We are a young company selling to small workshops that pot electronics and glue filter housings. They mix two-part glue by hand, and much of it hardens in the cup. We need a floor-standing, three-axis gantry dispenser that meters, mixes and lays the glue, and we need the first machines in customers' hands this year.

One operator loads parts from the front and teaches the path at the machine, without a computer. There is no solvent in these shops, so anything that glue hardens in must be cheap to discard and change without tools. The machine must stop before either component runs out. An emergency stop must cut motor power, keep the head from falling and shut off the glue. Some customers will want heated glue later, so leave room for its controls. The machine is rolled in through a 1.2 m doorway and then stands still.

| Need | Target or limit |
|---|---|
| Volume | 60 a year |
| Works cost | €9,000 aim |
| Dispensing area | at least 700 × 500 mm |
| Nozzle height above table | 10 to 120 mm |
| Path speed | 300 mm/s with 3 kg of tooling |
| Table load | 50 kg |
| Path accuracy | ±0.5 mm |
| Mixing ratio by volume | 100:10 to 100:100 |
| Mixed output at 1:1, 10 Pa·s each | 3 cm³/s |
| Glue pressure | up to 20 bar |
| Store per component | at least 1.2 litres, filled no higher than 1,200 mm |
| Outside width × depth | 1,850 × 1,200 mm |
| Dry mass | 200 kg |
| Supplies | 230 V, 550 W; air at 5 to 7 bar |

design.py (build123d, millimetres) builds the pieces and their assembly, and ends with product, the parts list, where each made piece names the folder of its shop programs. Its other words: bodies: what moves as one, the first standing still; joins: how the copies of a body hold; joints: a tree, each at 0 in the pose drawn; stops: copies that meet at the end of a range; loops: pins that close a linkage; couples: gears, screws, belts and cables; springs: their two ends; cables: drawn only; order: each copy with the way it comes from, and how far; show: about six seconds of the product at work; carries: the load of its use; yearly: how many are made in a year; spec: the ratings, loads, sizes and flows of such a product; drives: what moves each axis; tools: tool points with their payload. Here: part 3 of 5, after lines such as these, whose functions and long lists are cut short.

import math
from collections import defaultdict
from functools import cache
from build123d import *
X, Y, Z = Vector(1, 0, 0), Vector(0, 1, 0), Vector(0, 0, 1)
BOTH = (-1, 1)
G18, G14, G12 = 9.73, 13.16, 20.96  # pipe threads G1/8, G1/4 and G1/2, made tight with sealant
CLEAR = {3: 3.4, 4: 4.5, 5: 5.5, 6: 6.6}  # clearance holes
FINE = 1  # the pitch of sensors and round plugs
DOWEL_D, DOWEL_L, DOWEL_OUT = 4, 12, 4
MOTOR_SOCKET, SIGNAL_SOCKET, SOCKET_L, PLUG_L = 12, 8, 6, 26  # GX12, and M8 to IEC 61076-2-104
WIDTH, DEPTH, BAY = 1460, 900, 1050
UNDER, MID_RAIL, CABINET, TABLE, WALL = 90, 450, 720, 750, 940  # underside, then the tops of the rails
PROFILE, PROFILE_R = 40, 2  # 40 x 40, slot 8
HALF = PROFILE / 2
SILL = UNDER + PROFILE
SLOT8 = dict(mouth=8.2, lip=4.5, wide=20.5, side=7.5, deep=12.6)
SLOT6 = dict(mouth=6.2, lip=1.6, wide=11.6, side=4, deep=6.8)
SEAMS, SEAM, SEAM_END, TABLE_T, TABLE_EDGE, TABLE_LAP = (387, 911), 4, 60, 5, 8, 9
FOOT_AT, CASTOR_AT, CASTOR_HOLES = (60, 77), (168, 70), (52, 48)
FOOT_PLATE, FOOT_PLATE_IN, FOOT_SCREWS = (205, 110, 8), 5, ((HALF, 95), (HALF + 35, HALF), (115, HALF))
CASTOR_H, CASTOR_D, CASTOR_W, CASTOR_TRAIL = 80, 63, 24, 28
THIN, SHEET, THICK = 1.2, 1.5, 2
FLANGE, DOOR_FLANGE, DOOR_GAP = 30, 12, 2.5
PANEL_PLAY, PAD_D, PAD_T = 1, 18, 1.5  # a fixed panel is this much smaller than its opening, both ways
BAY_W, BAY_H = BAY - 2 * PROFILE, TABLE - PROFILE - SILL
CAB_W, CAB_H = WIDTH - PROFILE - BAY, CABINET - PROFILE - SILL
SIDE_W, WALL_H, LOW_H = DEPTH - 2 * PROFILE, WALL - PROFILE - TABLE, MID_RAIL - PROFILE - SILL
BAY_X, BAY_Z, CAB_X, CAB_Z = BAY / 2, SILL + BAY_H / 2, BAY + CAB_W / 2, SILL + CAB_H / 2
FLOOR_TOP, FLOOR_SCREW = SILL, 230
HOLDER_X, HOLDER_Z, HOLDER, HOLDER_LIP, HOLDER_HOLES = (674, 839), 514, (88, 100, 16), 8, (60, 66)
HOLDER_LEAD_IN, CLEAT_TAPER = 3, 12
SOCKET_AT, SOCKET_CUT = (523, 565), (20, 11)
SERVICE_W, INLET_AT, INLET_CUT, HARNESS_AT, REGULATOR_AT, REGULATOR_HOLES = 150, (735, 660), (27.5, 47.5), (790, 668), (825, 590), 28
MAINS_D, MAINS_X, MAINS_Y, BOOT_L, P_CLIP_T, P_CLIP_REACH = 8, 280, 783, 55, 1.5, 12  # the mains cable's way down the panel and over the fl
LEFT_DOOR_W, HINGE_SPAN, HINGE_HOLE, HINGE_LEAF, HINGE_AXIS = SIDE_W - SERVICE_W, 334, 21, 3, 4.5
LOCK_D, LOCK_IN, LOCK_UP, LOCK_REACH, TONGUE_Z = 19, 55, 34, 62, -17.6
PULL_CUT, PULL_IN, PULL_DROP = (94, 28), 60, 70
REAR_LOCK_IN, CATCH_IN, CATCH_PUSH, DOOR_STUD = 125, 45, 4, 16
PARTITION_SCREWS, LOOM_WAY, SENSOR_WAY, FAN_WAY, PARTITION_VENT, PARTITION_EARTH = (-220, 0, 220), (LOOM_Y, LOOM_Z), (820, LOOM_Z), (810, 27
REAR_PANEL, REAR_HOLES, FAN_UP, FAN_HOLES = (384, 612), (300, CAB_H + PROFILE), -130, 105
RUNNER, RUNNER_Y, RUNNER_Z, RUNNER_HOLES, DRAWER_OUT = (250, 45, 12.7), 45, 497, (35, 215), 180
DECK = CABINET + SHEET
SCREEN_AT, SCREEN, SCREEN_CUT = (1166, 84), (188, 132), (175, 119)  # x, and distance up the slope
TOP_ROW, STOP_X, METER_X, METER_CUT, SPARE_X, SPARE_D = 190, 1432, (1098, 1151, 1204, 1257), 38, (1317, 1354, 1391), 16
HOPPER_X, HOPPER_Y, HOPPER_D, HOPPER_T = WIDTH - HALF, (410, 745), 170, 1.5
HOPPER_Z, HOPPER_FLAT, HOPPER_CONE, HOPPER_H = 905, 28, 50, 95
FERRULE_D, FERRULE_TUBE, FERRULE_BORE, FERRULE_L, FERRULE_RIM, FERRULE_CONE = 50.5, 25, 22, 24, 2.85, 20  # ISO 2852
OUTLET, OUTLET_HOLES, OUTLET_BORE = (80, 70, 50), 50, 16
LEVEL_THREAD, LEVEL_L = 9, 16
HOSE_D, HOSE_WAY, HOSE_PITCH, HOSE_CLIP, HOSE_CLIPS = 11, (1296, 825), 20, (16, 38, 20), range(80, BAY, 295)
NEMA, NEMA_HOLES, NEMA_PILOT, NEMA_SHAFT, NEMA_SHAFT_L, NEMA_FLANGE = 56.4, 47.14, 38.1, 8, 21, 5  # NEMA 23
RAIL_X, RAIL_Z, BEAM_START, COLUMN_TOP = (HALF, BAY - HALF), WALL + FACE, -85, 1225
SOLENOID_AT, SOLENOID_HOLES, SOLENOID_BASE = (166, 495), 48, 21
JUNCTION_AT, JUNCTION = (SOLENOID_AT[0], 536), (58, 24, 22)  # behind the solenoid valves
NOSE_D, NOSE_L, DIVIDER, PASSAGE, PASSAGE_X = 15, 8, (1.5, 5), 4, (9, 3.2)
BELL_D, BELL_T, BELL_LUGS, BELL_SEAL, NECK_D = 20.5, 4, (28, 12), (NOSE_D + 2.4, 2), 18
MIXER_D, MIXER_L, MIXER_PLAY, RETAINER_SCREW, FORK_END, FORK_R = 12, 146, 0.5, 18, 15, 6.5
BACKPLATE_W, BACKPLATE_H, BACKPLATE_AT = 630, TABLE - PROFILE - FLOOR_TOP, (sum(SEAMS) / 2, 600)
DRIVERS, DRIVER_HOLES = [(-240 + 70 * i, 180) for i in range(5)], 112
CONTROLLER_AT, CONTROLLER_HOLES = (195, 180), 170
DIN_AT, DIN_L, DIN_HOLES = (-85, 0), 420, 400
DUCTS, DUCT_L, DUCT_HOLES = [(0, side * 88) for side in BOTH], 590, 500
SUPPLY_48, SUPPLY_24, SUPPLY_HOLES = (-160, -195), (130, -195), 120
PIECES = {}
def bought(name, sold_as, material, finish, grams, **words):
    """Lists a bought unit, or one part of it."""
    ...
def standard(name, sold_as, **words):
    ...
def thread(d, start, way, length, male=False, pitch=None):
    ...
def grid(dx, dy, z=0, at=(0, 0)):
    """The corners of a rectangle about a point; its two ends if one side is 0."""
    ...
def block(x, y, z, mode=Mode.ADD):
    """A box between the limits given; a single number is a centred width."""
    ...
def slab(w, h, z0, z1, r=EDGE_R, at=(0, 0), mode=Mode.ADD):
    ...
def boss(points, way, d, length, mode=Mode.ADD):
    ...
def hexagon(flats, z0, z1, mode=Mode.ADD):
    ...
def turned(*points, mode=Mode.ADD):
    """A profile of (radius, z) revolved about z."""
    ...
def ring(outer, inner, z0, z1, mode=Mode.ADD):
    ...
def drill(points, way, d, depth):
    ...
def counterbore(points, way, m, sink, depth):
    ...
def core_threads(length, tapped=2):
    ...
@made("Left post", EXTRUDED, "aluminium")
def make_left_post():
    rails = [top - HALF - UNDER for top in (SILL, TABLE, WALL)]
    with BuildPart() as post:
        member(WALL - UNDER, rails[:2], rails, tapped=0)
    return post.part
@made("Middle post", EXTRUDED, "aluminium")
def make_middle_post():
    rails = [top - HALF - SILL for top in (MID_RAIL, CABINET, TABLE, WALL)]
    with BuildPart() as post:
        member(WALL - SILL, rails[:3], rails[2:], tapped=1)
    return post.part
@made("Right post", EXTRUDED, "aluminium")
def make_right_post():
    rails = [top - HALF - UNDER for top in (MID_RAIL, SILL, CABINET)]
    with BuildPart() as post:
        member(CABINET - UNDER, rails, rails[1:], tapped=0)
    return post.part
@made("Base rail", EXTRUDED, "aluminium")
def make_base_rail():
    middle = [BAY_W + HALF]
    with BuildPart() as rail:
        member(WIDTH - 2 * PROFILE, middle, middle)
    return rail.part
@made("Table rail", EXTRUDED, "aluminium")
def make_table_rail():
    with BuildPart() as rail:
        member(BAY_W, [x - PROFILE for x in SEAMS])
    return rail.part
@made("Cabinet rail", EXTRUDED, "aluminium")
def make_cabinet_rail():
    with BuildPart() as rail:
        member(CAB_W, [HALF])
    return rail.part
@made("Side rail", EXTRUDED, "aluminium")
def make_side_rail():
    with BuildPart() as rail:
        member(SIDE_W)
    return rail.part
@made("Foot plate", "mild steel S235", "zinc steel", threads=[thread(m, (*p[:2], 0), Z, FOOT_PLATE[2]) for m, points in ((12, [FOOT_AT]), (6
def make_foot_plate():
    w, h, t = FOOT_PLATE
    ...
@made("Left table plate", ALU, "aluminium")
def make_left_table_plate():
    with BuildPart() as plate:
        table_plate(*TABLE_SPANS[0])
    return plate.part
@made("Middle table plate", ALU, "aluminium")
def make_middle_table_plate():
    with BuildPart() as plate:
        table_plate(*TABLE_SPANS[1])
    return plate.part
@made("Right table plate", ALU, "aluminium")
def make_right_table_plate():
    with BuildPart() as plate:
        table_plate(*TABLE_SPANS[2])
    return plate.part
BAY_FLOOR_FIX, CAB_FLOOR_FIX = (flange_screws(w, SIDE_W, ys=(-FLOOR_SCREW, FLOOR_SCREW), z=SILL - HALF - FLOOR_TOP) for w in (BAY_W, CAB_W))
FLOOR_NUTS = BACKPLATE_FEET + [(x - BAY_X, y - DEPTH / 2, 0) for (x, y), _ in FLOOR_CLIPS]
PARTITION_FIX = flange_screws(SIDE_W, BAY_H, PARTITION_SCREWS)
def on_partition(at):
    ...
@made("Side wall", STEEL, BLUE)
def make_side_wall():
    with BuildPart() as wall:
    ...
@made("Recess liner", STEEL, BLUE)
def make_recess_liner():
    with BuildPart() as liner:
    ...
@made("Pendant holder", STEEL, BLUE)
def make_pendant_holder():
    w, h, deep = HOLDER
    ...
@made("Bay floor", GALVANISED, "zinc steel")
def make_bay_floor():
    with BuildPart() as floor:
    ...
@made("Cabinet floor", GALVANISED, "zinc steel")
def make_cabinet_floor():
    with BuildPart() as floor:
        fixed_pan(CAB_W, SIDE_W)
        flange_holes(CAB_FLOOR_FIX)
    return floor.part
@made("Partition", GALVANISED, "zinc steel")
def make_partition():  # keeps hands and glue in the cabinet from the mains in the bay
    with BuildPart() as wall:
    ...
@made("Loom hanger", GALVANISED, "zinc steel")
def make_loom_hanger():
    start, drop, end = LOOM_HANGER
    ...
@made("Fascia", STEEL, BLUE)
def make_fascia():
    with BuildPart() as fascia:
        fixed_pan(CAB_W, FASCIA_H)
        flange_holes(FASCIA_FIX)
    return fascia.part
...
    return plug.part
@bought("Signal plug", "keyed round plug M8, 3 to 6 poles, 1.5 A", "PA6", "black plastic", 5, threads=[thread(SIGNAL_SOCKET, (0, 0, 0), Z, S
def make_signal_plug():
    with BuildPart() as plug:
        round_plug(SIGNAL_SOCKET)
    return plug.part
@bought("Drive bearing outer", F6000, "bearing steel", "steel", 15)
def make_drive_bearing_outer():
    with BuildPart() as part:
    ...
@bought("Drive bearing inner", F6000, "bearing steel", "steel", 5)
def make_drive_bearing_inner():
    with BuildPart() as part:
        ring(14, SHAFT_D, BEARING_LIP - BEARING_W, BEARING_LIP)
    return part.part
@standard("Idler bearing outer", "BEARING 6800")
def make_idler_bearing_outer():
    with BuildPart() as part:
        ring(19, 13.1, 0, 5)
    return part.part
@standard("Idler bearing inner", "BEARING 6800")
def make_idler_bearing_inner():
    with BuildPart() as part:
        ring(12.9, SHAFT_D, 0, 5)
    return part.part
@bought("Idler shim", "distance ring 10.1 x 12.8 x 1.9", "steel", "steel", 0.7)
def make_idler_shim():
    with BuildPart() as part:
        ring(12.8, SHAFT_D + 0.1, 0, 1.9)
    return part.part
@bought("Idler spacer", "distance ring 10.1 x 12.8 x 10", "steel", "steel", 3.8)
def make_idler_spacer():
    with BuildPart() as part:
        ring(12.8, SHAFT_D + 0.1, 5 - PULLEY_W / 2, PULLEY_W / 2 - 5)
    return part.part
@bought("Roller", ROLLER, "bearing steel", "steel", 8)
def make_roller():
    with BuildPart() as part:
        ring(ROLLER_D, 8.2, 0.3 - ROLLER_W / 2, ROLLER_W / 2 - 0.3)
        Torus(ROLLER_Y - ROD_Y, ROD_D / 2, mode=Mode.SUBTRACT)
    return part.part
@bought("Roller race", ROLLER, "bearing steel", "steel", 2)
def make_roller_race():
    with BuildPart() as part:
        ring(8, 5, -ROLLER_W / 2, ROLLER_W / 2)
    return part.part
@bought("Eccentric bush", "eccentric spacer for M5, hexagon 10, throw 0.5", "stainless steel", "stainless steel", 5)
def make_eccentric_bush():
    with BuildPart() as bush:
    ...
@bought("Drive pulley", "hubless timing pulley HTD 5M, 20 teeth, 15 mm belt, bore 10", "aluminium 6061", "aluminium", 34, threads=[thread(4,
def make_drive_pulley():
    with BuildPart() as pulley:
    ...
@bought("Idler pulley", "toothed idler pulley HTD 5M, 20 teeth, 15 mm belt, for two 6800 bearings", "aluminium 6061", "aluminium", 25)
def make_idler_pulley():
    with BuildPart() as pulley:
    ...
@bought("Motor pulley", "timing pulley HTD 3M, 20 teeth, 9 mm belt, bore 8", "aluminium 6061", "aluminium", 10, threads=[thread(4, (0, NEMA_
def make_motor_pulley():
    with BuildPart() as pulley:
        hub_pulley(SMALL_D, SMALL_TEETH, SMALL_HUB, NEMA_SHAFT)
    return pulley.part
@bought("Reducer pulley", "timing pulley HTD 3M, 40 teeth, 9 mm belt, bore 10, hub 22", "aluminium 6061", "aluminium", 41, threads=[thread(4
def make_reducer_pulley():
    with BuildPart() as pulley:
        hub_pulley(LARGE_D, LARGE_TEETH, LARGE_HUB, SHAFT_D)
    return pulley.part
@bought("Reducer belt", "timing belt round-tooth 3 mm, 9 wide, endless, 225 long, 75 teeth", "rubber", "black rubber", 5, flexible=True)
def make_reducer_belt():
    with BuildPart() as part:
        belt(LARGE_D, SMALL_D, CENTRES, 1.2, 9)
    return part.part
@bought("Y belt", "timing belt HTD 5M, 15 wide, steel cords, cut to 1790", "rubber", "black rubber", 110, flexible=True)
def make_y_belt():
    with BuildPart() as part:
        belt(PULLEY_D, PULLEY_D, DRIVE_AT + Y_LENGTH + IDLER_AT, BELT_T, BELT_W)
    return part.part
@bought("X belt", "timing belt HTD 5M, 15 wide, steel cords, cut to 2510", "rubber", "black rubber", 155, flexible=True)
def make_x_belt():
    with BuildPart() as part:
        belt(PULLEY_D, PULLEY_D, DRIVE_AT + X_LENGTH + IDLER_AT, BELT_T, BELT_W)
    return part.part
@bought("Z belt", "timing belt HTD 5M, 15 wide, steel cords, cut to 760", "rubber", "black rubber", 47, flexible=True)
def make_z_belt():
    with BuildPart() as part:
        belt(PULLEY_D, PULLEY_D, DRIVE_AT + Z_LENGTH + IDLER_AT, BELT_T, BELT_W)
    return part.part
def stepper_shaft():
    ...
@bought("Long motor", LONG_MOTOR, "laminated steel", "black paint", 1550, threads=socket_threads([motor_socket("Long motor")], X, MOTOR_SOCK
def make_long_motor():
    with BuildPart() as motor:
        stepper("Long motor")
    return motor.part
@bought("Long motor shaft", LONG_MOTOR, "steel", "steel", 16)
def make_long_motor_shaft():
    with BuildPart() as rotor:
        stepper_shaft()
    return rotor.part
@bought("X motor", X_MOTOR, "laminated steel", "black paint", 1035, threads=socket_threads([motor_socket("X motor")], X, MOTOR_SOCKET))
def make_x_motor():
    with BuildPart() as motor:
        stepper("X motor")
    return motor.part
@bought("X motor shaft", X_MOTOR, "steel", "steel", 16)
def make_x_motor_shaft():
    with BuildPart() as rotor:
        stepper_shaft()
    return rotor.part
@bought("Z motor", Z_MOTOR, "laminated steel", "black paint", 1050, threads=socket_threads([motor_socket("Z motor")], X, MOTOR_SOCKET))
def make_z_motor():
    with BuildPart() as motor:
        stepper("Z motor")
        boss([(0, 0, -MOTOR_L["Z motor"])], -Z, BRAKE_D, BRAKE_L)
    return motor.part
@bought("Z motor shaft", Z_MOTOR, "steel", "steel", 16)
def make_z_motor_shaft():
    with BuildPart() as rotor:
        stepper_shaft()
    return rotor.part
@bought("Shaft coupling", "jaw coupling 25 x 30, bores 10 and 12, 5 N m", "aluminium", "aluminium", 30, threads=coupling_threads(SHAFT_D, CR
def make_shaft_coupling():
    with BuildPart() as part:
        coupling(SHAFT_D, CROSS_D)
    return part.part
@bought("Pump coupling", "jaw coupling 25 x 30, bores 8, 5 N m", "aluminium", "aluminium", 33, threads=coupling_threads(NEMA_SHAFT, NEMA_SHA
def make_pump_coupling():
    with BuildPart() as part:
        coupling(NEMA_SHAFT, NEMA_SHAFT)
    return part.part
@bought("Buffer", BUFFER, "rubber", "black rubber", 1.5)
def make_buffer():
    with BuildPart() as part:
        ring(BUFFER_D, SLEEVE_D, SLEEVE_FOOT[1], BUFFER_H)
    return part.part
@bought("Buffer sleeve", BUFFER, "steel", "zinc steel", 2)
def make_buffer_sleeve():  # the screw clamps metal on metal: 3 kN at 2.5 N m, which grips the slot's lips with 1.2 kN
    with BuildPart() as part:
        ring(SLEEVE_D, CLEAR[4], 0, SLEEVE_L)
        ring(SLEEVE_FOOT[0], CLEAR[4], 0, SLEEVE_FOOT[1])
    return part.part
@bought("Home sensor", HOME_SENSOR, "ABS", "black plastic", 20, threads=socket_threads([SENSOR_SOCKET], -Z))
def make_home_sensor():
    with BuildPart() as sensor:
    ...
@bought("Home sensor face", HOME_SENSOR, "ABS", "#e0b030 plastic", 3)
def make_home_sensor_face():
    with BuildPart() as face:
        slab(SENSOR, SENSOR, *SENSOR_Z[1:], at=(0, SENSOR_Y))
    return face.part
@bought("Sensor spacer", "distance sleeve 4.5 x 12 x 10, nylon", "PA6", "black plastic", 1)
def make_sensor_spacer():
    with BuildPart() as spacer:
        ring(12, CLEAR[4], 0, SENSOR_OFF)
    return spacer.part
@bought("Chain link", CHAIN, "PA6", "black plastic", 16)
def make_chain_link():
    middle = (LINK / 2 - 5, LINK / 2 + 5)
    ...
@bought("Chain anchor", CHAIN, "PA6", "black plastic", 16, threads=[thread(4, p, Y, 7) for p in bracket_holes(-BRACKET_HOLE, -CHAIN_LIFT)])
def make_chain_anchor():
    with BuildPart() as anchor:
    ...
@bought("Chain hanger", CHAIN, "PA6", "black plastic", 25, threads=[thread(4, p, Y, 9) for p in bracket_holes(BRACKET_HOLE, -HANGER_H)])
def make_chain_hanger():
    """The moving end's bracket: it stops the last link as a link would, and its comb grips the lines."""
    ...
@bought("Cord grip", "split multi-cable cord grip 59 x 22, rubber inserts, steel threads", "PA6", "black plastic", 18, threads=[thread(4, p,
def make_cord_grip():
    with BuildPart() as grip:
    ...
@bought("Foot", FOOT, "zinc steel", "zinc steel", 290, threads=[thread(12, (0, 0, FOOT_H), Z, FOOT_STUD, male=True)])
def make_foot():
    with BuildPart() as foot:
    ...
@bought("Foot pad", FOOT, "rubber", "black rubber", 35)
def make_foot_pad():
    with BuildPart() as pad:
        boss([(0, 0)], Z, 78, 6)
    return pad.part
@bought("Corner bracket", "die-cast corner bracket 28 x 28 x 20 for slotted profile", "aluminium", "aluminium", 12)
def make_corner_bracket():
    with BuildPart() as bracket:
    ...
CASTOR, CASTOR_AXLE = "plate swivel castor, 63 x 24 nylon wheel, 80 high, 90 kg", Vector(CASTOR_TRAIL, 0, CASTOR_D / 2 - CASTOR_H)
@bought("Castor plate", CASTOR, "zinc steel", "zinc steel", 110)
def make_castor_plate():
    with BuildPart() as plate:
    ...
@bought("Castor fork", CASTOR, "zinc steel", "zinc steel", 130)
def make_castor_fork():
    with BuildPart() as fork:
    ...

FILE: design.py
@bought("Castor wheel", CASTOR, "PA6", "#e4dfc0 plastic", 65)
def make_castor_wheel():
    with BuildPart() as wheel:
        Cylinder(CASTOR_D / 2, CASTOR_W)
        fillet(wheel.edges().filter_by(GeomType.CIRCLE), 4)
        for side in BOTH:
            ring(48, 20, side * CASTOR_W / 2, side * CASTOR_W / 3, Mode.SUBTRACT)
        Hole(4.1)
    return wheel.part


HINGE = "profile door hinge 48 x 64, die-cast zinc"


def hinge_leaf(side, knuckles):
    slab(27, 48, 0, HINGE_LEAF, 3, (side * 18.5, 0))
    for y0, y1 in knuckles:
        block((0, side * 8), (y0, y1), (0.2, HINGE_LEAF))
        boss([(0, y0, HINGE_AXIS)], Y, 8.4, y1 - y0)
    drill([(side * HINGE_HOLE, 0)], Z, CLEAR[5], HINGE_LEAF)


@bought("Hinge frame leaf", HINGE, "zinc", "zinc steel", 35)
def make_hinge_frame_leaf():
    with BuildPart() as leaf:
        hinge_leaf(-1, [(-24, -12.1), (12.1, 24)])
        boss([(0, -24, HINGE_AXIS)], Y, 4, 48)
        boss(grid(0, 34, at=(-HINGE_HOLE, 0)), -Z, 7.8, 2)  # pegs that key it in the slot
    return leaf.part


@bought("Hinge door leaf", HINGE, "zinc", "zinc steel", 30)
def make_hinge_door_leaf():
    with BuildPart() as leaf:
        hinge_leaf(1, [(-12, 12)])
        drill([(0, -12, HINGE_AXIS)], Y, 4.2, 24)
    return leaf.part


CATCH, PLUNGER_AT = "magnetic touch catch for 40 mm profile, 30 N, lets go after 3 mm", (12, THIN - HALF, 8.5)


@bought("Door catch", CATCH, "PA6", "black plastic", 13)
def make_door_catch():  # it stands back from the door's face and flange by the length of the push
    with BuildPart() as catch:
        block(40, (DOOR_FLANGE + CATCH_PUSH - HALF, 10), (0, 12))
        block(40, (THIN + CATCH_PUSH - HALF, 0), (5, 12))
        counterbore([(0, 0, 12)], -Z, 5, 7, 12)
        drill([PLUNGER_AT], Y, 5, 3 * CATCH_PUSH)
    return catch.part


@bought("Catch plunger", CATCH, "steel", "zinc steel", 1.2)
def make_catch_plunger():
    with BuildPart() as plunger:
        boss([PLUNGER_AT], Y, 5, 2 * CATCH_PUSH)
    return plunger.part


LOCK = "quarter-turn cabinet lock, 19 mm barrel, 62 mm tongue"


@bought("Lock body", LOCK, "zinc", "chrome", 25, threads=[thread(LOCK_D, (0, 0, -THIN), Z, THIN + 4, male=True)])
def make_lock_body():
    with BuildPart() as body:
        ring(25, 12.2, TONGUE_Z + 1.2, -THIN)
        ring(LOCK_D, 12.2, -THIN, 4)
        drill([(0, 0, 4)], -Z, 15.2, 2)
    return body.part


@bought("Lock tongue", LOCK, "zinc steel", "chrome", 30)
def make_lock_tongue():
    with BuildPart() as tongue:
        turned((0, TONGUE_Z), (6, TONGUE_Z), (6, 2.1), (7.5, 2.1), (7.5, 4), (0, 4))
        slab(LOCK_REACH + 9, 14, TONGUE_Z - 1, TONGUE_Z + 1, 5, ((LOCK_REACH - 9) / 2, 0))
        block(2, 8, (-4, 4), Mode.SUBTRACT)
    return tongue.part


@bought("Lock bezel", "bezel nut M19 x 1", "zinc", "black plastic", 5, threads=[thread(LOCK_D, (0, 0, 0), Z, 4)])
def make_lock_bezel():
    with BuildPart() as bezel:
        turned((LOCK_D / 2, 0), (14, 0), (12, 4), (LOCK_D / 2, 4))
    return bezel.part


def barbs(w, h, t=THIN):
    """Two catches that snap behind a panel whose face is z = 0."""
    with BuildSketch(Plane.XZ) as side:
        for way in BOTH:
            Polygon(*[(way * w / 2, -t), (way * w / 2, -t - 5), (way * (w / 2 + 0.7), -t)][::way], align=None)
    extrude(side.sketch, amount=h / 4, both=True)


@bought("Flush pull", "snap-in flush pull 102 x 36", "ABS", "#c4c4bc plastic", 18)
def make_flush_pull():
    w, h = (size - 0.4 for size in PULL_CUT)
    with BuildPart() as pull:
        slab(w + 8, h + 8, 0, 2.5)
        slab(w, h, -16, 0, 1)
        barbs(w, h)
        slab(w - 10, h - 4, -14, 2.5, mode=Mode.SUBTRACT)
    return pull.part


@bought("Blanking plug", "snap-in blanking plug for a 38 x 38 opening", "PA6", "black plastic", 8)
def make_blanking_plug():  # until a heating controller takes its place
    w = METER_CUT - 0.4
    with BuildPart() as plug:
        slab(w + 6, w + 6, 0, 2)
        slab(w, w, -8, 0, 1)
        barbs(w, w, SHEET)
        slab(w - 4, w - 4, -8, 0, 1, mode=Mode.SUBTRACT)
    return plug.part


@bought("Hole plug", "snap-in plug for a 16 mm hole", "PA6", "black plastic", 1)
def make_hole_plug():
    r = SPARE_D / 2
    with BuildPart() as plug:
        turned((0, -7), (r - 1, -7), (r + 0.3, -SHEET), (r - 0.2, -SHEET), (r - 0.2, 0), (r + 2, 0), (r + 2, 2), (0, 2))
    return plug.part


SLIDE = "drawer ball slide 45 x 12.7 x 250, travel 180"


@bought("Runner", SLIDE, "zinc steel", "zinc steel", 170, threads=[thread(4, (x, 0, 0), Z, 4.5) for x in RUNNER_HOLES])
def make_runner():
    with BuildPart() as runner:
        block((0, RUNNER[0]), RUNNER[1], (0, 11))
        block((0, RUNNER[0]), 32.4, (4.5, 11), Mode.SUBTRACT)
        block((0, RUNNER[0]), 40.2, (6.4, 9.1), Mode.SUBTRACT)
        boss(grid(0, 20, 4.5, (20, 0)), Z, 4, 4)
        drill([(x, 0) for x in RUNNER_HOLES], Z, 4, 4.5)
    return runner.part


@bought("Runner slide", SLIDE, "zinc steel", "zinc steel", 110, threads=[thread(4, (x, 0, RUNNER[2]), -Z, 6.2) for x in RUNNER_HOLES])
def make_runner_slide():
    with BuildPart() as slide:
        block((0, RUNNER[0]), 32, (6.5, RUNNER[2]))
        block((0, RUNNER[0]), 40, (6.5, 9))
        for side in BOTH:
            block((18, 22 + DRAWER_OUT), (side * 7.5, side * 12.5), (6.5, 9), Mode.SUBTRACT)
        drill([(x, 0) for x in RUNNER_HOLES], Z, 4, RUNNER[2])
    return slide.part


# ---------------------------------------------------------------- bought glue and air parts

PUMP, PUMP_L, PUMP_D, PUMP_PORT = "gear metering pump 1.2 cc a turn, NEMA 23 flange, PTFE shaft seal, 20 bar relief valve", 56, 52, 30


@bought("Pump", PUMP, "hardened steel", "steel", 900, threads=[thread(G14, (0, 0, -PUMP_L), Z, 10), thread(G14, (0, PUMP_D / 2, -PUMP_PORT), -Y, 10)])
def make_pump():
    with BuildPart() as pump:
        slab(NEMA, NEMA, -NEMA_FLANGE, 0, 4)
        boss([(0, 0)], -Z, PUMP_D, PUMP_L)
        block(22, (0, PUMP_D / 2), (-PUMP_L, 0))
        boss([(0, 0)], Z, NEMA_PILOT, 1.6)
        drill(grid(NEMA_HOLES, NEMA_HOLES), -Z, 5.1, NEMA_FLANGE)
        drill([(0, 0, 1.6)], -Z, NEMA_SHAFT + 0.2, 22)
        for at, way, reach in (((0, 0, -PUMP_L), Z, PUMP_L - PUMP_PORT), ((0, PUMP_D / 2, -PUMP_PORT), -Y, PUMP_D / 2)):
            drill([at], way, G14, 10)
            drill([at], way, 8, reach + 4.5)
    return pump.part


@bought("Pump shaft", PUMP, "hardened steel", "steel", 16)
def make_pump_shaft():
    with BuildPart() as rotor:
        stepper_shaft()
    return rotor.part


FILTER_L, FILTER_PORT = 62, 40


@bought("Glue filter", "glue filter G1/4, 100 mesh", "stainless steel", "stainless steel", 220,
        threads=[thread(G14, (0, 0, 0), -Z, 8, male=True), thread(G14, (0, 18, FILTER_PORT), -Y, 9)])
def make_glue_filter():
    with BuildPart() as body:
        hexagon(36, 0, FILTER_L)
        boss([(0, 0)], -Z, G14, 8)
        drill([(0, 0, -8)], Z, 8, FILTER_L)
        drill([(0, 0, 6)], Z, 18, FILTER_L - 15)
        drill([(0, 18, FILTER_PORT)], -Y, G14, 18)
    return body.part


@bought("Level sensor", "capacitive run-empty sensor M12 x 1, 24 V, with M8 socket", "PBT", "#e0b030 plastic", 20,
        threads=[thread(12, (0, 0, 0), -Z, LEVEL_THREAD, male=True, pitch=FINE), *socket_threads([(0, 0, LEVEL_L)], Z)])
def make_level_sensor():
    with BuildPart() as sensor:
        boss([(0, 0, -LEVEL_THREAD)], Z, 12, LEVEL_THREAD + LEVEL_L)
        hexagon(17, 0, 4)
        sockets([(0, 0, LEVEL_L)], Z)
    return sensor.part


FITTING_L = 20


@bought("Hose fitting", "straight compression fitting G1/4 for PTFE hose", "brass", "brass", 25, threads=[thread(G14, (0, 0, 0), -Z, 8, male=True)])
def make_hose_fitting():
    with BuildPart() as fitting:
        boss([(0, 0, -8)], Z, G14, FITTING_L)
        hexagon(17, 0, 6)
        hexagon(14, 9, FITTING_L)
        Hole(4)
    return fitting.part


TEE_L, TEE_SIDE, TEE_PORT, PRESSURE_L = 36, 18, 13, 40


@bought("Outlet tee", "tee G1/4 with compression nut for braided hose DN 8 and a G1/4 side port", "brass", "brass", 100,
        threads=[thread(G14, (0, 0, 0), -Z, 8, male=True), thread(G14, (TEE_SIDE, 0, TEE_PORT), -X, 9)])
def make_outlet_tee():
    with BuildPart() as tee:
        boss([(0, 0, -8)], Z, G14, TEE_L)
        block((-10, TEE_SIDE), 20, (0, 24))
        hexagon(14, 25, TEE_L)
        drill([(TEE_SIDE, 0, TEE_PORT)], -X, G14, 9)
        drill([(TEE_SIDE, 0, TEE_PORT)], -X, 8, TEE_SIDE)
        Hole(4)
    return tee.part


@bought("Pressure sensor", "pressure sensor 0 to 25 bar, G1/4 with flush diaphragm, 24 V output that opens at a set pressure, with M8 socket", "stainless steel", "stainless steel", 80,
        threads=[thread(G14, (0, 0, 0), -Z, 8, male=True), *socket_threads([(0, 0, PRESSURE_L)], Z)])
def make_pressure_sensor():
    with BuildPart() as sensor:
        boss([(0, 0, -8)], Z, G14, 8)
        hexagon(22, 0, 8)
        boss([(0, 0, 8)], Z, 20, PRESSURE_L - 8)
        sockets([(0, 0, PRESSURE_L)], Z)
    return sensor.part


ELBOW_OUT, ELBOW_UP = 17, 24


@bought("Glue elbow", "elbow G1/8 with swivel nut for braided hose DN 8", "brass", "brass", 30, threads=[thread(G18, (0, 0, 0), -Z, 5, male=True)])
def make_glue_elbow():
    with BuildPart() as elbow:
        boss([(0, 0, -5)], Z, G18, ELBOW_OUT)
        hexagon(12, 0, 5)
        block(12, 12, (ELBOW_OUT - 6, ELBOW_OUT + 6))
        boss([(0, 0, ELBOW_OUT)], Y, 11, ELBOW_UP)
        boss([(0, ELBOW_UP, ELBOW_OUT)], -Y, 14, 11)
        drill([(0, 0, -5)], Z, 4, ELBOW_OUT + 5)
        drill([(0, -3.5, ELBOW_OUT)], Y, 8, ELBOW_UP + 4)
    return elbow.part


@bought("Hose clip", "twin hose clamp 2 x 11, two halves on one screw", "PP", "black plastic", 8)
def make_hose_clip():
    w, h, t = HOSE_CLIP
    with BuildPart() as clip:
        slab(w, h, 0, t)
        drill(grid(0, HOSE_PITCH, t / 2, (-w / 2, 0)), X, HOSE_D, w)
        drill([(0, 0)], Z, CLEAR[5], t)
    return clip.part


AIR_OUT, AIR_UP = 10, 15


@bought("Air elbow", "push-in swivel elbow M5 for 6 mm hose", "PBT", "black plastic", 5, threads=[thread(5, (0, 0, 0), -Z, 4, male=True)])
def make_air_elbow():
    with BuildPart() as elbow:
        turned((0, -4), (2.5, -4), (2.5, 0), (4.5, 0), (4.5, 3), (5.5, 3), (5.5, AIR_OUT + 5.5), (0, AIR_OUT + 5.5))
        boss([(0, 0, AIR_OUT)], X, 10, AIR_UP)
        drill([(0, 0, -4)], Z, 2.5, AIR_OUT + 4)
        drill([(-2, 0, AIR_OUT)], X, 6, AIR_UP + 2)
    return elbow.part


@bought("Mixer", "static mixer tube, bayonet inlet for a 15 mm nose, 10 mm bore, 12 elements", "PP", "white plastic", 10)
def make_mixer():  # the elements, and the ramps that wedge its lugs tight, are left out
    mouth, bell, deep = BELL_SEAL[0] / 2, NOSE_D / 2 + 0.1, NOSE_L + DIVIDER[1] + 0.5
    with BuildPart() as mixer:
        with BuildSketch():
            Circle(BELL_LUGS[0] / 2)
            Rectangle(2 * BELL_LUGS[0], BELL_LUGS[1], mode=Mode.INTERSECT)
            Circle(BELL_D / 2)
        extrude(amount=-BELL_T)
        turned((0, -MIXER_L), (2.5, -MIXER_L), (MIXER_D / 2, 20 - MIXER_L), (MIXER_D / 2, -22), (NECK_D / 2, -18), (NECK_D / 2, 0), (0, 0))
        turned((0, -MIXER_L), (1.2, -MIXER_L), (5, 22 - MIXER_L), (5, -18), (bell, -deep), (bell, -BELL_SEAL[1]), (mouth, -BELL_SEAL[1]), (mouth, -0.4), (mouth + 0.3, 0), (0, 0), mode=Mode.SUBTRACT)
    return mixer.part


SOLENOIDS, SOLENOID_TOP = "manifold with two 5/2 solenoid air valves, 24 V 3 W, M5 ports", 58
SOLENOID_PORTS = grid(19, 22, SOLENOID_TOP)
SOLENOID_FEED, SOLENOID_EXHAUST = Vector(-29, 14, 11), Vector(29, -14, 11)
COIL_SOCKETS, JUNCTION_SOCKETS = grid(18, 0, 42, (0, 59)), [(13 * (i - 1.5), JUNCTION[1] / 2, 11) for i in range(4)]


@bought("Air manifold", SOLENOIDS, "aluminium", "aluminium", 150, threads=[thread(5, SOLENOID_FEED, X, 5), thread(5, SOLENOID_EXHAUST, -X, 5)])
def make_air_manifold():
    with BuildPart() as base:
        slab(58, 50, 0, SOLENOID_BASE)
        drill(grid(SOLENOID_HOLES, 0), Z, CLEAR[4], SOLENOID_BASE)
        drill([SOLENOID_FEED], X, 5, 5)
        drill([SOLENOID_EXHAUST], -X, 5, 5)
    return base.part


@bought("Solenoid valves", SOLENOIDS, "aluminium", "#33333b paint", 240, threads=[thread(5, p, -Z, 5) for p in SOLENOID_PORTS] + socket_threads(COIL_SOCKETS, Y))
def make_solenoid_valves():
    with BuildPart() as valves:
        slab(37, 50, SOLENOID_BASE, SOLENOID_TOP)
        slab(35, 36, SOLENOID_BASE + 6, SOLENOID_TOP - 4, at=(0, 41))  # coils
        block(1, 200, (SOLENOID_BASE + 2, SOLENOID_TOP), Mode.SUBTRACT)
        drill(SOLENOID_PORTS, -Z, 5, 5)
        sockets(COIL_SOCKETS, Y)
    return valves.part


@bought("Air fitting", "straight push-in fitting M5 for 6 mm hose", "brass", "chrome", 5, threads=[thread(5, (0, 0, 0), -Z, 4, male=True)])
def make_air_fitting():
    with BuildPart() as fitting:
        turned((1.25, -4), (2.5, -4), (2.5, 0), (5, 0), (5, AIR_UP), (3, AIR_UP), (3, 3), (1.25, 3))
    return fitting.part


@bought("Silencer", "sintered exhaust silencer M5", "brass", "chrome", 3, threads=[thread(5, (0, 0, 0), -Z, 4, male=True)])
def make_silencer():
    with BuildPart() as silencer:
        turned((0, -4), (2.5, -4), (2.5, 0), (3.5, 0), (3.5, 3), (2.5, 7), (0, 7))
        hexagon(8, 0, 3)
    return silencer.part


@bought("Junction box", "passive distribution box with four M8 sockets, 24 V 1.5 A", "PBT", "black plastic", 40, threads=socket_threads(JUNCTION_SOCKETS, Y))
def make_junction_box():
    with BuildPart() as box:
        slab(*JUNCTION[:2], 0, JUNCTION[2])
        drill(grid(SOLENOID_HOLES, 0), Z, CLEAR[4], JUNCTION[2])
        sockets(JUNCTION_SOCKETS, Y)
    return box.part


BALL_VALVE, GASKET_T = "sanitary ball valve, G1/2 male to 50.5 tri-clamp", 1.5
FERRULE_Z = HOPPER_Z - HOPPER_T - FERRULE_L
BALL_VALVE_H, BALL_Z = FERRULE_Z - GASKET_T - DECK - OUTLET[2], 48


@bought("Ball valve", BALL_VALVE, "stainless steel", "polished stainless steel", 420, threads=[thread(G12, (0, 0, 0), -Z, 12, male=True)])
def make_ball_valve():
    top, tube = BALL_VALVE_H, FERRULE_TUBE / 2
    with BuildPart() as valve:
        turned((0, -12), (G12 / 2, -12), (G12 / 2, 0), (tube, 0), (tube, BALL_Z - 26), (21, BALL_Z - 18), (21, BALL_Z + 18), (tube, BALL_Z + 26), (tube, top - FERRULE_NECK), (FERRULE_D / 2, top - FERRULE_RIM), (FERRULE_D / 2, top), (0, top))
        hexagon(27, 0, 10)
        boss([(0, 0, BALL_Z)], -Y, 16, 30)
        drill([(0, -30, BALL_Z)], Y, 8.2, 18)
        gasket_bead(top, -1, Mode.SUBTRACT)
        Hole(6)
    return valve.part


@bought("Ball valve lever", BALL_VALVE, "stainless steel", "polished stainless steel", 35)
def make_ball_valve_lever():
    with BuildPart() as lever:
        boss([(0, -12.2, BALL_Z)], -Y, 8, 21)
        block(14, (-33.2, -30.2), (BALL_Z + 8, BALL_Z - 44))
    return lever.part


@bought("Clamp gasket", "tri-clamp gasket 50.5, EPDM", "rubber EPDM", "black rubber", 4)
def make_clamp_gasket():  # drawn free: the clamp squeezes it by a sixth
    with BuildPart() as gasket:
        ring(FERRULE_D, FERRULE_BORE, -0.6 * GASKET_T, 0.6 * GASKET_T)
        for side in BOTH:
            gasket_bead(side * GASKET_T / 2, side)
    return gasket.part


@bought("Clamp half", "tri-clamp band clip 50.5 with wing nuts", "stainless steel", "polished stainless steel", 90)
def make_clamp_half():
    rim = GASKET_T / 2 + FERRULE_RIM
    lip = rim + 4 * math.tan(math.radians(FERRULE_CONE))
    with BuildPart() as clamp:
        ring(FERRULE_D + 9, FERRULE_D - 8, -8, 8)
        block(FERRULE_D + 34, 12, 12)
        turned((0, -8), (FERRULE_D / 2 - 4, -8), (FERRULE_D / 2 - 4, -lip), (FERRULE_D / 2 + 0.3, -rim), (FERRULE_D / 2 + 0.3, rim), (FERRULE_D / 2 - 4, lip), (FERRULE_D / 2 - 4, 8), (0, 8), mode=Mode.SUBTRACT)
        block(100, (0, -50), 20, Mode.SUBTRACT)
        boss([(FERRULE_D / 2 + 11, 0)], Y, 8, 24)
        block((FERRULE_D / 2 + 9, FERRULE_D / 2 + 13), (18, 30), 26)
    return clamp.part


@bought("Air regulator", "air filter-regulator G1/4 with gauge and pressure switch, 7 bar", "zinc", "black plastic", 320, threads=[thread(4, p, Z, 8) for p in grid(REGULATOR_HOLES, 0)])
def make_air_regulator():
    with BuildPart() as regulator:
        slab(40, 40, 0, 42, 3)
        boss([(0, 20, 22)], Y, 30, 30)
        boss([(0, -20, 22)], -Y, 34, 55)
        boss([(0, 0, 42)], Z, 38, 14)
        boss([(-26, 0, 22)], X, 12, 52)  # push-in ports
        drill(grid(REGULATOR_HOLES, 0), Z, 4, 8)
    return regulator.part


# ---------------------------------------------------------------- bought electrics

HMI, SCREEN_BACK = "touchscreen panel 7 inch, 24 V 6 W", -32
SCREEN_SCREWS = grid(90, SCREEN_CUT[1] - 16, SCREEN_BACK)


@bought("Touchscreen", HMI, "ABS", "#55585c plastic", 520, threads=[thread(4, p, Z, 8) for p in SCREEN_SCREWS])
def make_touchscreen():
    w, h = (size - 0.4 for size in SCREEN_CUT)
    with BuildPart() as case:
        slab(*SCREEN, 0, 6, 4)
        slab(w, h, SCREEN_BACK, 0, 1)
        drill(SCREEN_SCREWS, Z, 4, 8)
        block(156, 92, (5, 6), Mode.SUBTRACT)
    return case.part


@bought("Screen glass", HMI, "glass", "#8f99a6 plastic", 40)
def make_screen_glass():
    with BuildPart() as glass:
        block(156, 92, (5, 5.8))
    return glass.part


@bought("Screen clamp", "mounting bracket for a touchscreen panel", "zinc steel", "zinc steel", 80)
def make_screen_clamp():
    edge = SCREEN_CUT[1] / 2 - 0.2
    with BuildPart() as clamp:
        block(110, (edge + 0.5, edge + 2.5), (-SHEET, SCREEN_BACK))
        block(110, (edge - 14, edge + 2.5), (SCREEN_BACK, SCREEN_BACK - 2))
        drill(SCREEN_SCREWS[1::2], -Z, CLEAR[4], 2)
    return clamp.part


LEGEND_T, BARREL = 1, 7


def switch_block(depth):
    slab(30, 40, -SHEET - depth, -SHEET, 3)
    boss([(0, 0, -SHEET)], Z, 22, SHEET + BARREL)


BARREL_THREAD, HEAD_THREAD = [thread(22, (0, 0, 0), Z, BARREL, male=True)], [thread(22, (0, 0, LEGEND_T), Z, BARREL - LEGEND_T)]


@bought("Contact block", "switch body 22 mm with contacts 1 NO + 2 NC, 24 V", "PA6", "black plastic", 45, threads=BARREL_THREAD)
def make_contact_block():
    with BuildPart() as part:
        switch_block(44)
    return part.part


@bought("Lamp block", "LED lamp body 22 mm, 24 V 0.5 W", "PA6", "black plastic", 20, threads=BARREL_THREAD)
def make_lamp_block():
    with BuildPart() as part:
        switch_block(44)
    return part.part


@bought("Legend plate", "legend holder for 22 mm switches", "ABS", "black plastic", 2)
def make_legend_plate():
    with BuildPart() as plate:
        boss([(0, 0)], Z, 29, LEGEND_T)
        block(28, (-29, 0), (0, LEGEND_T))
        block(28, (-29, -18), (0, 2.5))
        drill([(0, 0)], Z, 22.3, LEGEND_T)
    return plate.part


BUTTON = "operator head 22 mm"


@bought("Button bezel", BUTTON, "zinc", "chrome", 10, threads=HEAD_THREAD)
def make_button_bezel():
    with BuildPart() as bezel:
        turned((11, LEGEND_T), (15, LEGEND_T), (15, 11), (13.5, 13), (11, 13))
    return bezel.part


def button_cap():
    turned((0, BARREL + 2), (11, BARREL + 2), (11, 13.5), (9, 14.5), (0, 14.5))


@bought("Start button", BUTTON, "PC", "#1f9e6a plastic", 3)
def make_start_button():
    with BuildPart() as cap:
        button_cap()
    return cap.part


@bought("Stop button", BUTTON, "PC", "#c8242c plastic", 3)
def make_stop_button():
    with BuildPart() as cap:
        button_cap()
    return cap.part


@bought("Reset button", BUTTON, "PC", "#e8b422 plastic", 3)
def make_reset_button():
    with BuildPart() as cap:
        button_cap()
    return cap.part


@bought("Selector knob", BUTTON, "PC", "black plastic", 5)
def make_selector_knob():
    with BuildPart() as knob:
        button_cap()
        slab(7, 22, 14, 26)
    return knob.part

@bought("Lamp lens", "lens for 22 mm lamp, red", "PC", "#9c1a28 plastic", 6, threads=HEAD_THREAD)
def make_lamp_lens():
    with BuildPart() as lens:
        boss([(0, 0, LEGEND_T)], Z, 29, 16)
        fillet(lens.edges().group_by(Axis.Z)[-1], 5)
        drill([(0, 0)], Z, 22, BARREL + 1)
    return lens.part


STOP_HEAD = "emergency stop head 22 mm, 40 mm mushroom, latching, twist release"


@bought("Emergency collar", STOP_HEAD, "zinc", "chrome", 12, threads=[thread(22, (0, 0, 0), Z, BARREL)])
def make_emergency_collar():
    with BuildPart() as collar:
        ring(29, 22, 0, 12)
    return collar.part


@bought("Emergency mushroom", STOP_HEAD, "PC", "#d8342c plastic", 12)
def make_emergency_mushroom():
    with BuildPart() as head:
        turned((0, BARREL + 2), (11, BARREL + 2), (11, 17), (20, 17), (20, 27), (0, 27))
        fillet(head.edges().group_by(Axis.Z)[-1].filter_by(GeomType.CIRCLE), 5)
    return head.part


PENDANT, PENDANT_BACK, PENDANT_FACE = "teach pendant with display and keypad, 24 V 2 W", HOLDER[2] + 0.3, 40


@bought("Pendant", PENDANT, "ABS", "#8e9094 plastic", 380)
def make_pendant():
    half = [(38, -115), (38, 0), (46.5, 17), (46.5, 96)]
    with BuildPart() as case:
        with BuildSketch(Plane.XY.offset(PENDANT_BACK)) as outline:
            with BuildLine():
                sides = Polyline(*[(-x, y) for x, y in half[::-1]], *half)
                ThreePointArc(sides @ 1, (0, 104), sides @ 0)
            make_face()
            fillet(outline.vertices(), 10)
        extrude(amount=PENDANT_FACE - PENDANT_BACK)
        fillet(case.edges().group_by(Axis.Z)[-1], 4)
        slab(58, 46, PENDANT_BACK, PENDANT_BACK + 8, 16, (0, 101))  # hanging loop
        slab(30, 9, PENDANT_BACK, PENDANT_BACK + 8, 4, (0, 112), Mode.SUBTRACT)
        boss([(0, -114, 28)], -Y, 20, 12)
        boss([(0, -114, 28)], -Y, 12, 26)
        for width, front in ((HOLDER[0] - 2 * HOLDER_LIP - 1, PENDANT_BACK + HOLDER_LEAD_IN + 1), (HOLDER[0] - 5, HOLDER[2] - THIN - 0.4)):  # tapered cleat that slides into the holder
            block(width, (CLEAT_TAPER, HOLDER[1] / 2), (8, front))
            for y, less in ((CLEAT_TAPER, 0), (0, HOLDER_LEAD_IN)):
                with BuildSketch(Plane((0, y, 8), X, -Y)):
                    Rectangle(width - 2 * less, front - 8 - less, align=(Align.CENTER, Align.MIN))
            loft()
        block(HOLDER[0], (HOLDER[1] / 2, HOLDER[1] / 2 + 6), (4, PENDANT_BACK))
    return case.part


@bought("Pendant keypad", PENDANT, "PET", "#dcdcd0 plastic", 10)
def make_pendant_keypad():
    with BuildPart() as keypad:
        slab(60, 104, PENDANT_FACE, PENDANT_FACE + 0.5, 3, (0, -54))
        with BuildSketch(Plane.XY.offset(PENDANT_FACE + 0.5)):
            with Locations((0, -10)), GridLocations(14, 0, 4, 1):  # function keys
                Rectangle(11, 8)
            with Locations((-7, -35)):  # jog cross, with the Z and speed keys in its corners
                Circle(6)
                with PolarLocations(13, 4):
                    RegularPolygon(6, 3)
                with GridLocations(28, 26, 2, 2):
                    Rectangle(10, 9)
            with Locations((21, -35)), GridLocations(0, 13, 1, 3):
                Rectangle(11, 9)
            with Locations((0, -79)), GridLocations(14, 11.5, 4, 4):  # numbers
                Rectangle(11, 8)
        extrude(amount=1)
    return keypad.part


@bought("Pendant bezel", PENDANT, "PET", "#dcdcdc plastic", 3)
def make_pendant_bezel():
    with BuildPart() as bezel:
        slab(72, 58, PENDANT_FACE, PENDANT_FACE + 0.8, 3, (0, 50))
        block(60, (27, 73), (PENDANT_FACE, PENDANT_FACE + 0.8), Mode.SUBTRACT)
    return bezel.part


@bought("Pendant display", PENDANT, "glass", "#4c4f48 plastic", 15)
def make_pendant_display():
    with BuildPart() as display:
        block(60, (27, 73), (PENDANT_FACE, PENDANT_FACE + 0.5))
    return display.part


@bought("Pendant socket", "snap-in panel socket, D-sub 9", "PBT", "black plastic", 8)
def make_pendant_socket():
    w, h = (size - 0.4 for size in SOCKET_CUT)
    with BuildPart() as socket:
        slab(31, 14, 0, 1.5)
        slab(w, h, -12, 0, 1)
        barbs(w, h)
        slab(16, 8, -5, 1.5, mode=Mode.SUBTRACT)
    return socket.part


@bought("Pendant plug", "cable plug, D-sub 9", "PVC", "#1c2c9c plastic", 20)
def make_pendant_plug():
    with BuildPart() as plug:
        slab(16, 8, -5, 1.5)
        slab(32, 17, 1.5, 24, 3)
        boss([(0, 0, 24)], Z, 11, 8)
    return plug.part


@bought("Mains inlet", "snap-in mains inlet C14 with switch and fuse, 230 V 10 A", "PA6", "black plastic", 35)
def make_mains_inlet():
    w, h = (size - 0.4 for size in INLET_CUT)
    with BuildPart() as inlet:
        slab(w + 5, h + 5, 0, 2.5)
        slab(w, h, -28, 0, 1)
        barbs(w, h)
        slab(23, 17, -14, 2.5, at=(0, -11), mode=Mode.SUBTRACT)
        block(18, (6, 18), (0, 6))
    return inlet.part


@bought("Inlet boot", "insulating boot for a C14 inlet with switch", "rubber CR", "black rubber", 12)
def make_inlet_boot():  # drawn free: it is stretched over the inlet
    w, h = (size - 2 for size in INLET_CUT)
    with BuildPart() as boot:
        slab(w + 4, h + 4, 8 - BOOT_L, -8, 2.5)
        boss([(0, 0, -BOOT_L)], Z, MAINS_D + 3, 8)
        slab(w, h, 10 - BOOT_L, -8, 1, mode=Mode.SUBTRACT)
        drill([(0, 0)], -Z, MAINS_D, BOOT_L)
    return boot.part


@bought("Cable clip", "P-clip 8 mm, nylon, M5", "PA6", "black plastic", 1.5)
def make_cable_clip():
    eye = (P_CLIP_REACH, -6, MAINS_D / 2 + P_CLIP_T)
    with BuildPart() as clip:
        block((-6, P_CLIP_REACH), 12, (0, 2 * P_CLIP_T))
        boss([eye], Y, MAINS_D + 2 * P_CLIP_T, 12)
        drill([eye], Y, MAINS_D, 12)
        drill([(0, 0)], Z, CLEAR[5], 2 * P_CLIP_T)
    return clip.part


@bought("Fan", "fan 120 x 25 with finger guard, 24 V 4 W", "PBT", "black plastic", 160, threads=[thread(4, p, -Z, 10) for p in grid(FAN_HOLES, FAN_HOLES)])
def make_fan():
    with BuildPart() as fan:
        slab(120, 120, -25, 0, 6)
        drill([(0, 0)], -Z, 115, 25)
        drill(grid(FAN_HOLES, FAN_HOLES), -Z, 4, 25)
        block(116, 6, (-25, -22))
        block(6, 116, (-25, -22))
        for d in range(54, 110, 16):  # finger guard
            ring(d + 4, d, -25, -23)
        turned((0, -25), (20, -25), (20, -22), (4, -22), (4, -6), (0, -6))
    return fan.part


@bought("Fan rotor", "fan 120 x 25 with finger guard, 24 V 4 W", "PBT", "black plastic", 40)
def make_fan_rotor():
    with BuildPart() as rotor:
        boss([(0, 0, -3)], -Z, 42, 18.8)
        with Locations((0, 0, -12)), PolarLocations(36, 7):
            Box(38, 24, 1.5, rotation=(35, 0, 0))
        drill([(0, 0, -5.8)], -Z, 8.2, 16)
    return rotor.part


@bought("Stepper driver", "stepper driver 20 to 50 V, 4.2 A, 118 x 76 x 34", "aluminium", "black paint", 280)
def make_stepper_driver():
    with BuildPart() as driver:
        block(34, DRIVER_HOLES + 10, (0, 3))
        block(34, DRIVER_HOLES - 14, (0, 68))
        block((0, 10), 84, (68, 76))  # terminals
        with Locations(*[(-14, 0, z) for z in range(12, 64, 10)]):  # fins
            Box(6, DRIVER_HOLES, 5, mode=Mode.SUBTRACT)
        drill(grid(0, DRIVER_HOLES), Z, CLEAR[4], 3)
    return driver.part


@bought("Motion controller", "three-axis dispensing motion controller, 24 V 8 W", "steel", "#44474c paint", 550)
def make_motion_controller():
    with BuildPart() as case:
        block(CONTROLLER_HOLES + 12, 110, (0, 3))
        block(CONTROLLER_HOLES - 14, 110, (0, 30))
        for side in BOTH:
            block(140, (side * 42, side * 52), (30, 40))
        drill(grid(CONTROLLER_HOLES, 0), Z, CLEAR[4], 3)
    return case.part


SUPPLY_THREADS = [thread(4, p, Z, 6) for p in grid(SUPPLY_HOLES, 0)]


def supply(length, width):
    block(length, width, (0, 30))
    block((length / 2 - 15, length / 2), width, (16, 30), Mode.SUBTRACT)  # terminal row
    with Locations((-10, 0, 30)), GridLocations(12, 0, 9, 1):
        Box(4, width - 30, 2, mode=Mode.SUBTRACT)
    drill(grid(SUPPLY_HOLES, 0), Z, 4, 6)


@bought("Motor supply", "enclosed power supply 48 V 350 W, 7.3 A, 215 x 115 x 30", "aluminium", "aluminium", 760, threads=SUPPLY_THREADS)
def make_motor_supply():
    with BuildPart() as case:
        supply(215, 115)
    return case.part


@bought("Control supply", "enclosed power supply 24 V 150 W, 6.5 A, 159 x 97 x 30", "aluminium", "aluminium", 480, threads=SUPPLY_THREADS)
def make_control_supply():
    with BuildPart() as case:
        supply(159, 97)
    return case.part


@bought("DIN rail", "top-hat rail EN 60715 35 x 7.5, 420 long", "zinc steel", "zinc steel", 140)
def make_din_rail():
    with BuildPart() as rail:
        block(DIN_L, 27, (0, 7.5))
        block(DIN_L, 35, (6.5, 7.5))
        block(DIN_L, 25, (1, 7.5), Mode.SUBTRACT)
        drill(grid(DIN_HOLES, 0), Z, CLEAR[4], 1)
    return rail.part


def din_case(w, h, shoulder, top):
    """A case whose foot clips round an EN 60715 rail, with terminals on its shoulders."""
    block(w, h, (4, shoulder))
    block(w, 45, (shoulder, top))
    block(w, 32, (4, 6.5), Mode.SUBTRACT)
    block(w, 35, (6.5, 7.5), Mode.SUBTRACT)


@bought("Breaker", "clip-on circuit breaker, 2 poles, C6, 230 V", "PA6", "white plastic", 200)
def make_breaker():
    with BuildPart() as case:
        din_case(36, 82, 52, 74)
        block(30, 8, (74, 84))
    return case.part


@bought("Contactor", "clip-on contactor 9 A, 4 NO and an NC mirror contact, coil 24 V with suppressor diode", "PA6", "#55585c plastic", 340)
def make_contactor():
    with BuildPart() as case:
        din_case(45, 82, 52, 90)
    return case.part


@bought("Safety relay", "clip-on safety relay, two channels, monitored start, 3 NO + 1 NC, 24 V 3 W", "PA6", "#e0b030 plastic", 200)
def make_safety_relay():
    with BuildPart() as case:
        din_case(22.5, 90, 52, 100)
    return case.part


@bought("PLC", "clip-on PLC, 24 inputs, 16 transistor outputs, 24 V 10 W", "ABS", "#c9c6bb plastic", 450)
def make_plc():
    with BuildPart() as case:
        din_case(130, 90, 52, 80)
    return case.part


@bought("Terminals", "clip-on terminal block, 16 ways on two decks, 24 V ways fused 2 A", "PA6", "grey plastic", 150)
def make_terminals():
    with BuildPart() as case:
        din_case(100, 82, 52, 56)
    return case.part


@bought("Earth terminals", "clip-on earth terminal block, 10 ways", "brass", "#8fb52c plastic", 70)
def make_earth_terminals():
    with BuildPart() as case:
        din_case(26, 82, 52, 56)
    return case.part


@bought("Earth washer", "serrated lock washer DIN 6798 A 4.3", "spring steel", "zinc steel", 0.2)
def make_earth_washer():
    with BuildPart() as washer:
        ring(8, 4.3, 0, 0.5)
    return washer.part


LUG_L = 18


@bought("Earth lug", "earth ring terminal M4, crimped", "copper", "zinc steel", 1.5)
def make_earth_lug():
    with BuildPart() as lug:
        ring(9, 4.3, 0, 1)
        block(4, (4, LUG_L), (0, 1))
        boss([(0, LUG_L, 2.5)], -Y, 5, 9)
    return lug.part


@bought("Wire duct", "slotted wiring duct 30 x 40, 590 long", "PVC", "grey plastic", 160)
def make_wire_duct():
    with BuildPart() as duct:
        block(DUCT_L, 30, (0, 40))
        block(DUCT_L, 27, (2, 40), Mode.SUBTRACT)
        with Locations((0, 0, 25)), GridLocations(35, 0, 16, 1):
            Box(10, 30, 30, mode=Mode.SUBTRACT)
        drill(grid(DUCT_HOLES, 0), Z, CLEAR[4], 2)
    return duct.part


# ---------------------------------------------------------------- where each copy goes, in the order of assembly

AT, BODIES = defaultdict(list), defaultdict(list, frame=[])
ORDER, JOINS, JOINTS, STOPS, COUPLES, LOOPS, SPRINGS, DRIVES = [], [], [], [], [], [], [], []
SCREWS = {"Cap": "ISO4762", "Button": "ISO7380", "Sunk": "ISO10642", "Hex": "ISO4017", "Set": "ISO4026"}


def on(at=(0, 0, 0), z=Z, x=None):
    """A place with its z, and its x if given, along these ways."""
    return Plane(Vector(at), x or (Y if abs(z.X) > 0.9 else X), z).location


def facing(at, out):
    """A place on an upright face, with y up."""
    return on(at, out, Z.cross(out))


def numbers(vector):
    return [round(value, 4) + 0.0 for value in vector]


def join(how, host, *guests):
    JOINS.extend([guest, host, how] for guest in guests)


class Group:
    """A sub-assembly: its copies, steps and joints are given in its own coordinates."""

    def __init__(self, name, base=Location(), body="frame", steps=None):
        self.name, self.base, self.body, self.steps = name, base, body, [] if steps is None else steps
        self.plane = Plane(base)

    def at(self, place=Location(), body=None):
        """The same sub-assembly, seen from another place or body."""
        return Group(self.name, self.base * place, body or self.body, self.steps)

    def sub(self, name, place=Location(), body=None):
        return Group(name, self.base * place, body or self.body)

    def point(self, at):
        return self.plane.origin + self.way(at)

    def way(self, along):
        x, y, z = Vector(along)
        return self.plane.x_dir * x + self.plane.y_dir * y + self.plane.z_dir * z

    def copy(self, kind, place=Location(), body=None):
        AT[kind].append(self.base * place)
        name = f"{kind}-{len(AT[kind])}"
        BODIES[body or self.body].append(name)
        return name

    def step(self, names, way=None, travel=40, then=(), **words):
        """way and travel lead from the place outward; then: further moves."""
        if then:
            words["path"] = [numbers(self.way(move)) for move in (way * travel, *then)]
        elif way:
            words.update({"from": numbers(self.way(way)), "travel": travel})
        self.steps.append({"put": list(names), **words})
        return names

    def put(self, kind, place=Location(), way=None, travel=40, body=None, **words):
        return self.step([self.copy(kind, place, body)], way, travel, **words)[0]

    def each(self, kind, points, out, travel=20, then=()):
        return self.step([self.copy(kind, on(p, out)) for p in points], out, travel, then)

    def unit(self, kinds, place, way, travel=40, moving=None, then=()):
        """The parts of one bought unit; the last is on the moving body."""
        return self.step([self.copy(kind, place, moving if kind == kinds[-1] else None) for kind in kinds], way, travel, then)

    def screws(self, head, m, length, points, out, lift=0, then=(), finish="zinc steel"):
        """Set screws, and all screws on the gantry, go in with medium threadlocker."""
        kind = f"{head} screw M{m}x{length}"
        standard(kind, f"{SCREWS[head]} M{m}x{length}", finish=finish)
        return self.each(kind, [Vector(p) + out * lift for p in points], out, length + 2, then)

    def slot_nuts(self, points, out, along, kind="Frame nut"):
        """Hammer nuts under points of a slotted face: dropped in, then turned a quarter."""
        lip = (SLOT8 if kind == "Frame nut" else SLOT6)["lip"]
        for p in points:
            self.put(kind, on(Vector(p) - out * lip, out, along), out, HALF, turn={"at": numbers(self.point(p)), "axis": numbers(self.way(out)), "angle": 90})

    def dowels(self, host, points):
        """Pressed into a face that looks along z."""
        join("press", host, *self.each("Dowel", [Vector(p) + Z * (DOWEL_OUT - DOWEL_L) for p in points], Z))

    def plugs(self, kind, points, out):
        """Round plugs on their sockets; gives the places where their leads leave."""
        self.each(kind, points, out, SOCKET_L + 2)
        return [self.point(Vector(p) + out * PLUG_L) for p in points]

    def take(self, group, way=None, travel=40, **words):
        name = f"{group.name} ({len(ORDER) + 1})"
        ORDER.append({"group": name, "steps": group.steps})
        self.step([f"@{name}"], way, travel, **words)

    def joint(self, name, kind, at, axis, moves=None, **words):
        JOINTS.append({"name": name, "type": kind, "on": self.body, "moves": moves or name, "at": numbers(self.point(at)), "axis": numbers(self.way(axis)), **words})


machine = Group("machine")

def rail(kind, start, way, length, x=None, ends=2):
    """A rail with its joint screws started; their heads slide into the slots of what it meets."""
    group = Group(kind, on(start, way, x))
    group.put(kind)
    PIECES[kind]["threads"] = core_threads(length, ends)
    for z, out in ((0, -Z), (length, Z))[:ends]:
        group.screws("Button", 8, 20, [(0, 0, z)], out, SLOT8["lip"])
    return group


def side_rail(x, top):
    return rail("Side rail", (x, PROFILE, top - HALF), Y, SIDE_W)


def ladder(kind, x, length, top, rungs):
    """Front and rear rail with side rails between them."""
    group = Group(f"{kind} ladder")
    group.take(rail(kind, (x, HALF, top - HALF), X, length))
    for rung in rungs:
        group.take(side_rail(rung, top), X, x + length - rung + PROFILE)
    group.take(rail(kind, (x, DEPTH - HALF, top - HALF), X, length), X, rungs[-1] - x + PROFILE)
    return group


def build_frame():
    ends = (HALF, DEPTH - HALF)
    machine.take(ladder("Base rail", PROFILE, WIDTH - 2 * PROFILE, SILL, [BAY - HALF]))
    for y in ends:
        machine.take(rail("Middle post", (BAY - HALF, y, SILL), Z, WALL - SILL, ends=1), X, CAB_W + 2 * PROFILE)
    for kind, x in (("Left post", HALF), ("Right post", WIDTH - HALF)):
        machine.each(kind, [(x, y, UNDER) for y in ends], Z, 60)
        machine.take(side_rail(x, SILL), -Z, 60)
    for y in ends:
        machine.take(rail("Cabinet rail", (BAY, y, MID_RAIL - HALF), X, CAB_W), Z, WALL - MID_RAIL + 60)
    for group in (ladder("Cabinet rail", BAY, CAB_W, CABINET, [BAY + HALF]), side_rail(WIDTH - HALF, CABINET), ladder("Table rail", PROFILE, BAY_W, TABLE, SEAMS),
                  *[side_rail(x, top) for top in (TABLE, WALL) for x in RAIL_X]):
        machine.take(group, Z, WALL - CABINET + 60)


def fit_pan(kind, place, fix, way=Z, travel=60, group=None, then=()):
    """A pan between profiles. Two flanges are screwed tight; on the other two, pads take up the play and threadlocked screws keep the pan in line."""
    here = machine.at(place)
    if not group:
        group = here.sub(kind)
        group.put(kind)
    aside, (sheet,) = Group(group.name, place, steps=group.steps), group.steps[0]["put"]
    for at, out in fix:
        padded = out in (X, Y)
        here.slot_nuts([at + out * PANEL_PLAY * padded], -out, Z.cross(out))
        if padded:
            join("glue", sheet, *aside.each("Panel pad", [at], out))
    here.take(group, way, travel)
    for out in (-X, -Y, X, Y):
        if points := [at for at, w in fix if w == out]:
            here.screws("Button", 5, 12, points, -out, THIN, then)


EARTHED = {}


def earth_stud(here, sheet, t=THIN):  # pressed in on a spot that is kept bare of paint
    join("press", sheet, here.put("Earth stud", on((0, 0, -t)), -Z, 15))
    for kind, z in (("Earth washer", 0), ("Earth lug", 0.5), ("Nut M4", 1.5)):
        here.put(kind, on((0, 0, z)), Z, 15)
    EARTHED[here.name] = here


def build_partition():
    wall = Group("partition", facing((BAY, DEPTH / 2, BAY_Z), X))
    earth_stud(wall.at(on((*on_partition(PARTITION_EARTH), -THIN), -Z, -X)), wall.put("Partition"))
    fit_pan(None, wall.base, PARTITION_FIX, way=-Z, travel=BAY + PROFILE, group=wall)
    here = machine.at(wall.base)
    here.step([here.copy("Harness grommet", on(on_partition(LOOM_WAY))), *(here.copy("Grommet", on(on_partition(at))) for at in (SENSOR_WAY, FAN_WAY))], Z)


def build_base():
    floor = Group("bay floor", on((BAY_X, DEPTH / 2, FLOOR_TOP)))
    join("press", floor.put("Bay floor"), *floor.each("Clinch nut M5", [Vector(p) - Z * THIN for p in FLOOR_NUTS], -Z))
    fit_pan(None, floor.base, BAY_FLOOR_FIX, way=-Z, group=floor)
    fit_pan("Cabinet floor", on((CAB_X, DEPTH / 2, FLOOR_TOP)), CAB_FLOOR_FIX, way=-Z)
    low = UNDER - FOOT_PLATE[2]
    for i, (x, y, _) in enumerate(grid(WIDTH, DEPTH, at=(WIDTH / 2, DEPTH / 2)), 1):
        right, back = -1 if x else 1, -1 if y else 1

        def spot(p, z):
            return Vector(x + right * p[0], y + back * p[1], z)
        for p in FOOT_SCREWS:
            machine.slot_nuts([spot(p, UNDER)], -Z, Y if p[0] == HALF else X)
        machine.put("Foot plate", on((x, y, low if right == back else UNDER), Z * right * back, X * right), -Z)
        machine.screws("Cap", 5, 16, [spot(p, low) for p in FOOT_SCREWS], -Z)
        castor = machine.at(on(spot(CASTOR_AT, low)))
        castor.step([castor.copy("Castor plate"), castor.copy("Castor fork", body=f"castor {i}"), castor.copy("Castor wheel", on(CASTOR_AXLE, Y), f"wheel {i}")], -Z)
        for side in BOTH:
            castor.screws("Button", 6, 10, grid(CASTOR_HOLES[0], 0, at=(0, side * CASTOR_HOLES[1] / 2)), -Z, 2.5, [Y * side * 30])
        castor.joint(f"castor {i}", "hinge", (0, 0, -10), Z)
        castor.at(body=f"castor {i}").joint(f"wheel {i}", "hinge", CASTOR_AXLE, Y)
        foot = Group("foot", on(spot(FOOT_AT, 0)))
        foot.unit(["Foot", "Foot pad"], Location(), None)
        foot.put("Foot nut", on((0, 0, low), -Z), Z)
        machine.take(foot, -Z)


BACKPLATE = Group("backplate", facing((*BACKPLATE_AT, FLOOR_TOP + BACKPLATE_H / 2), Y))
DIN_X = {"Breaker": -276, "Contactor": -235, "Contactor 2": -189, "PLC": -100, "Safety relay": -22.5, "Terminals": 40, "Earth terminals": 105}
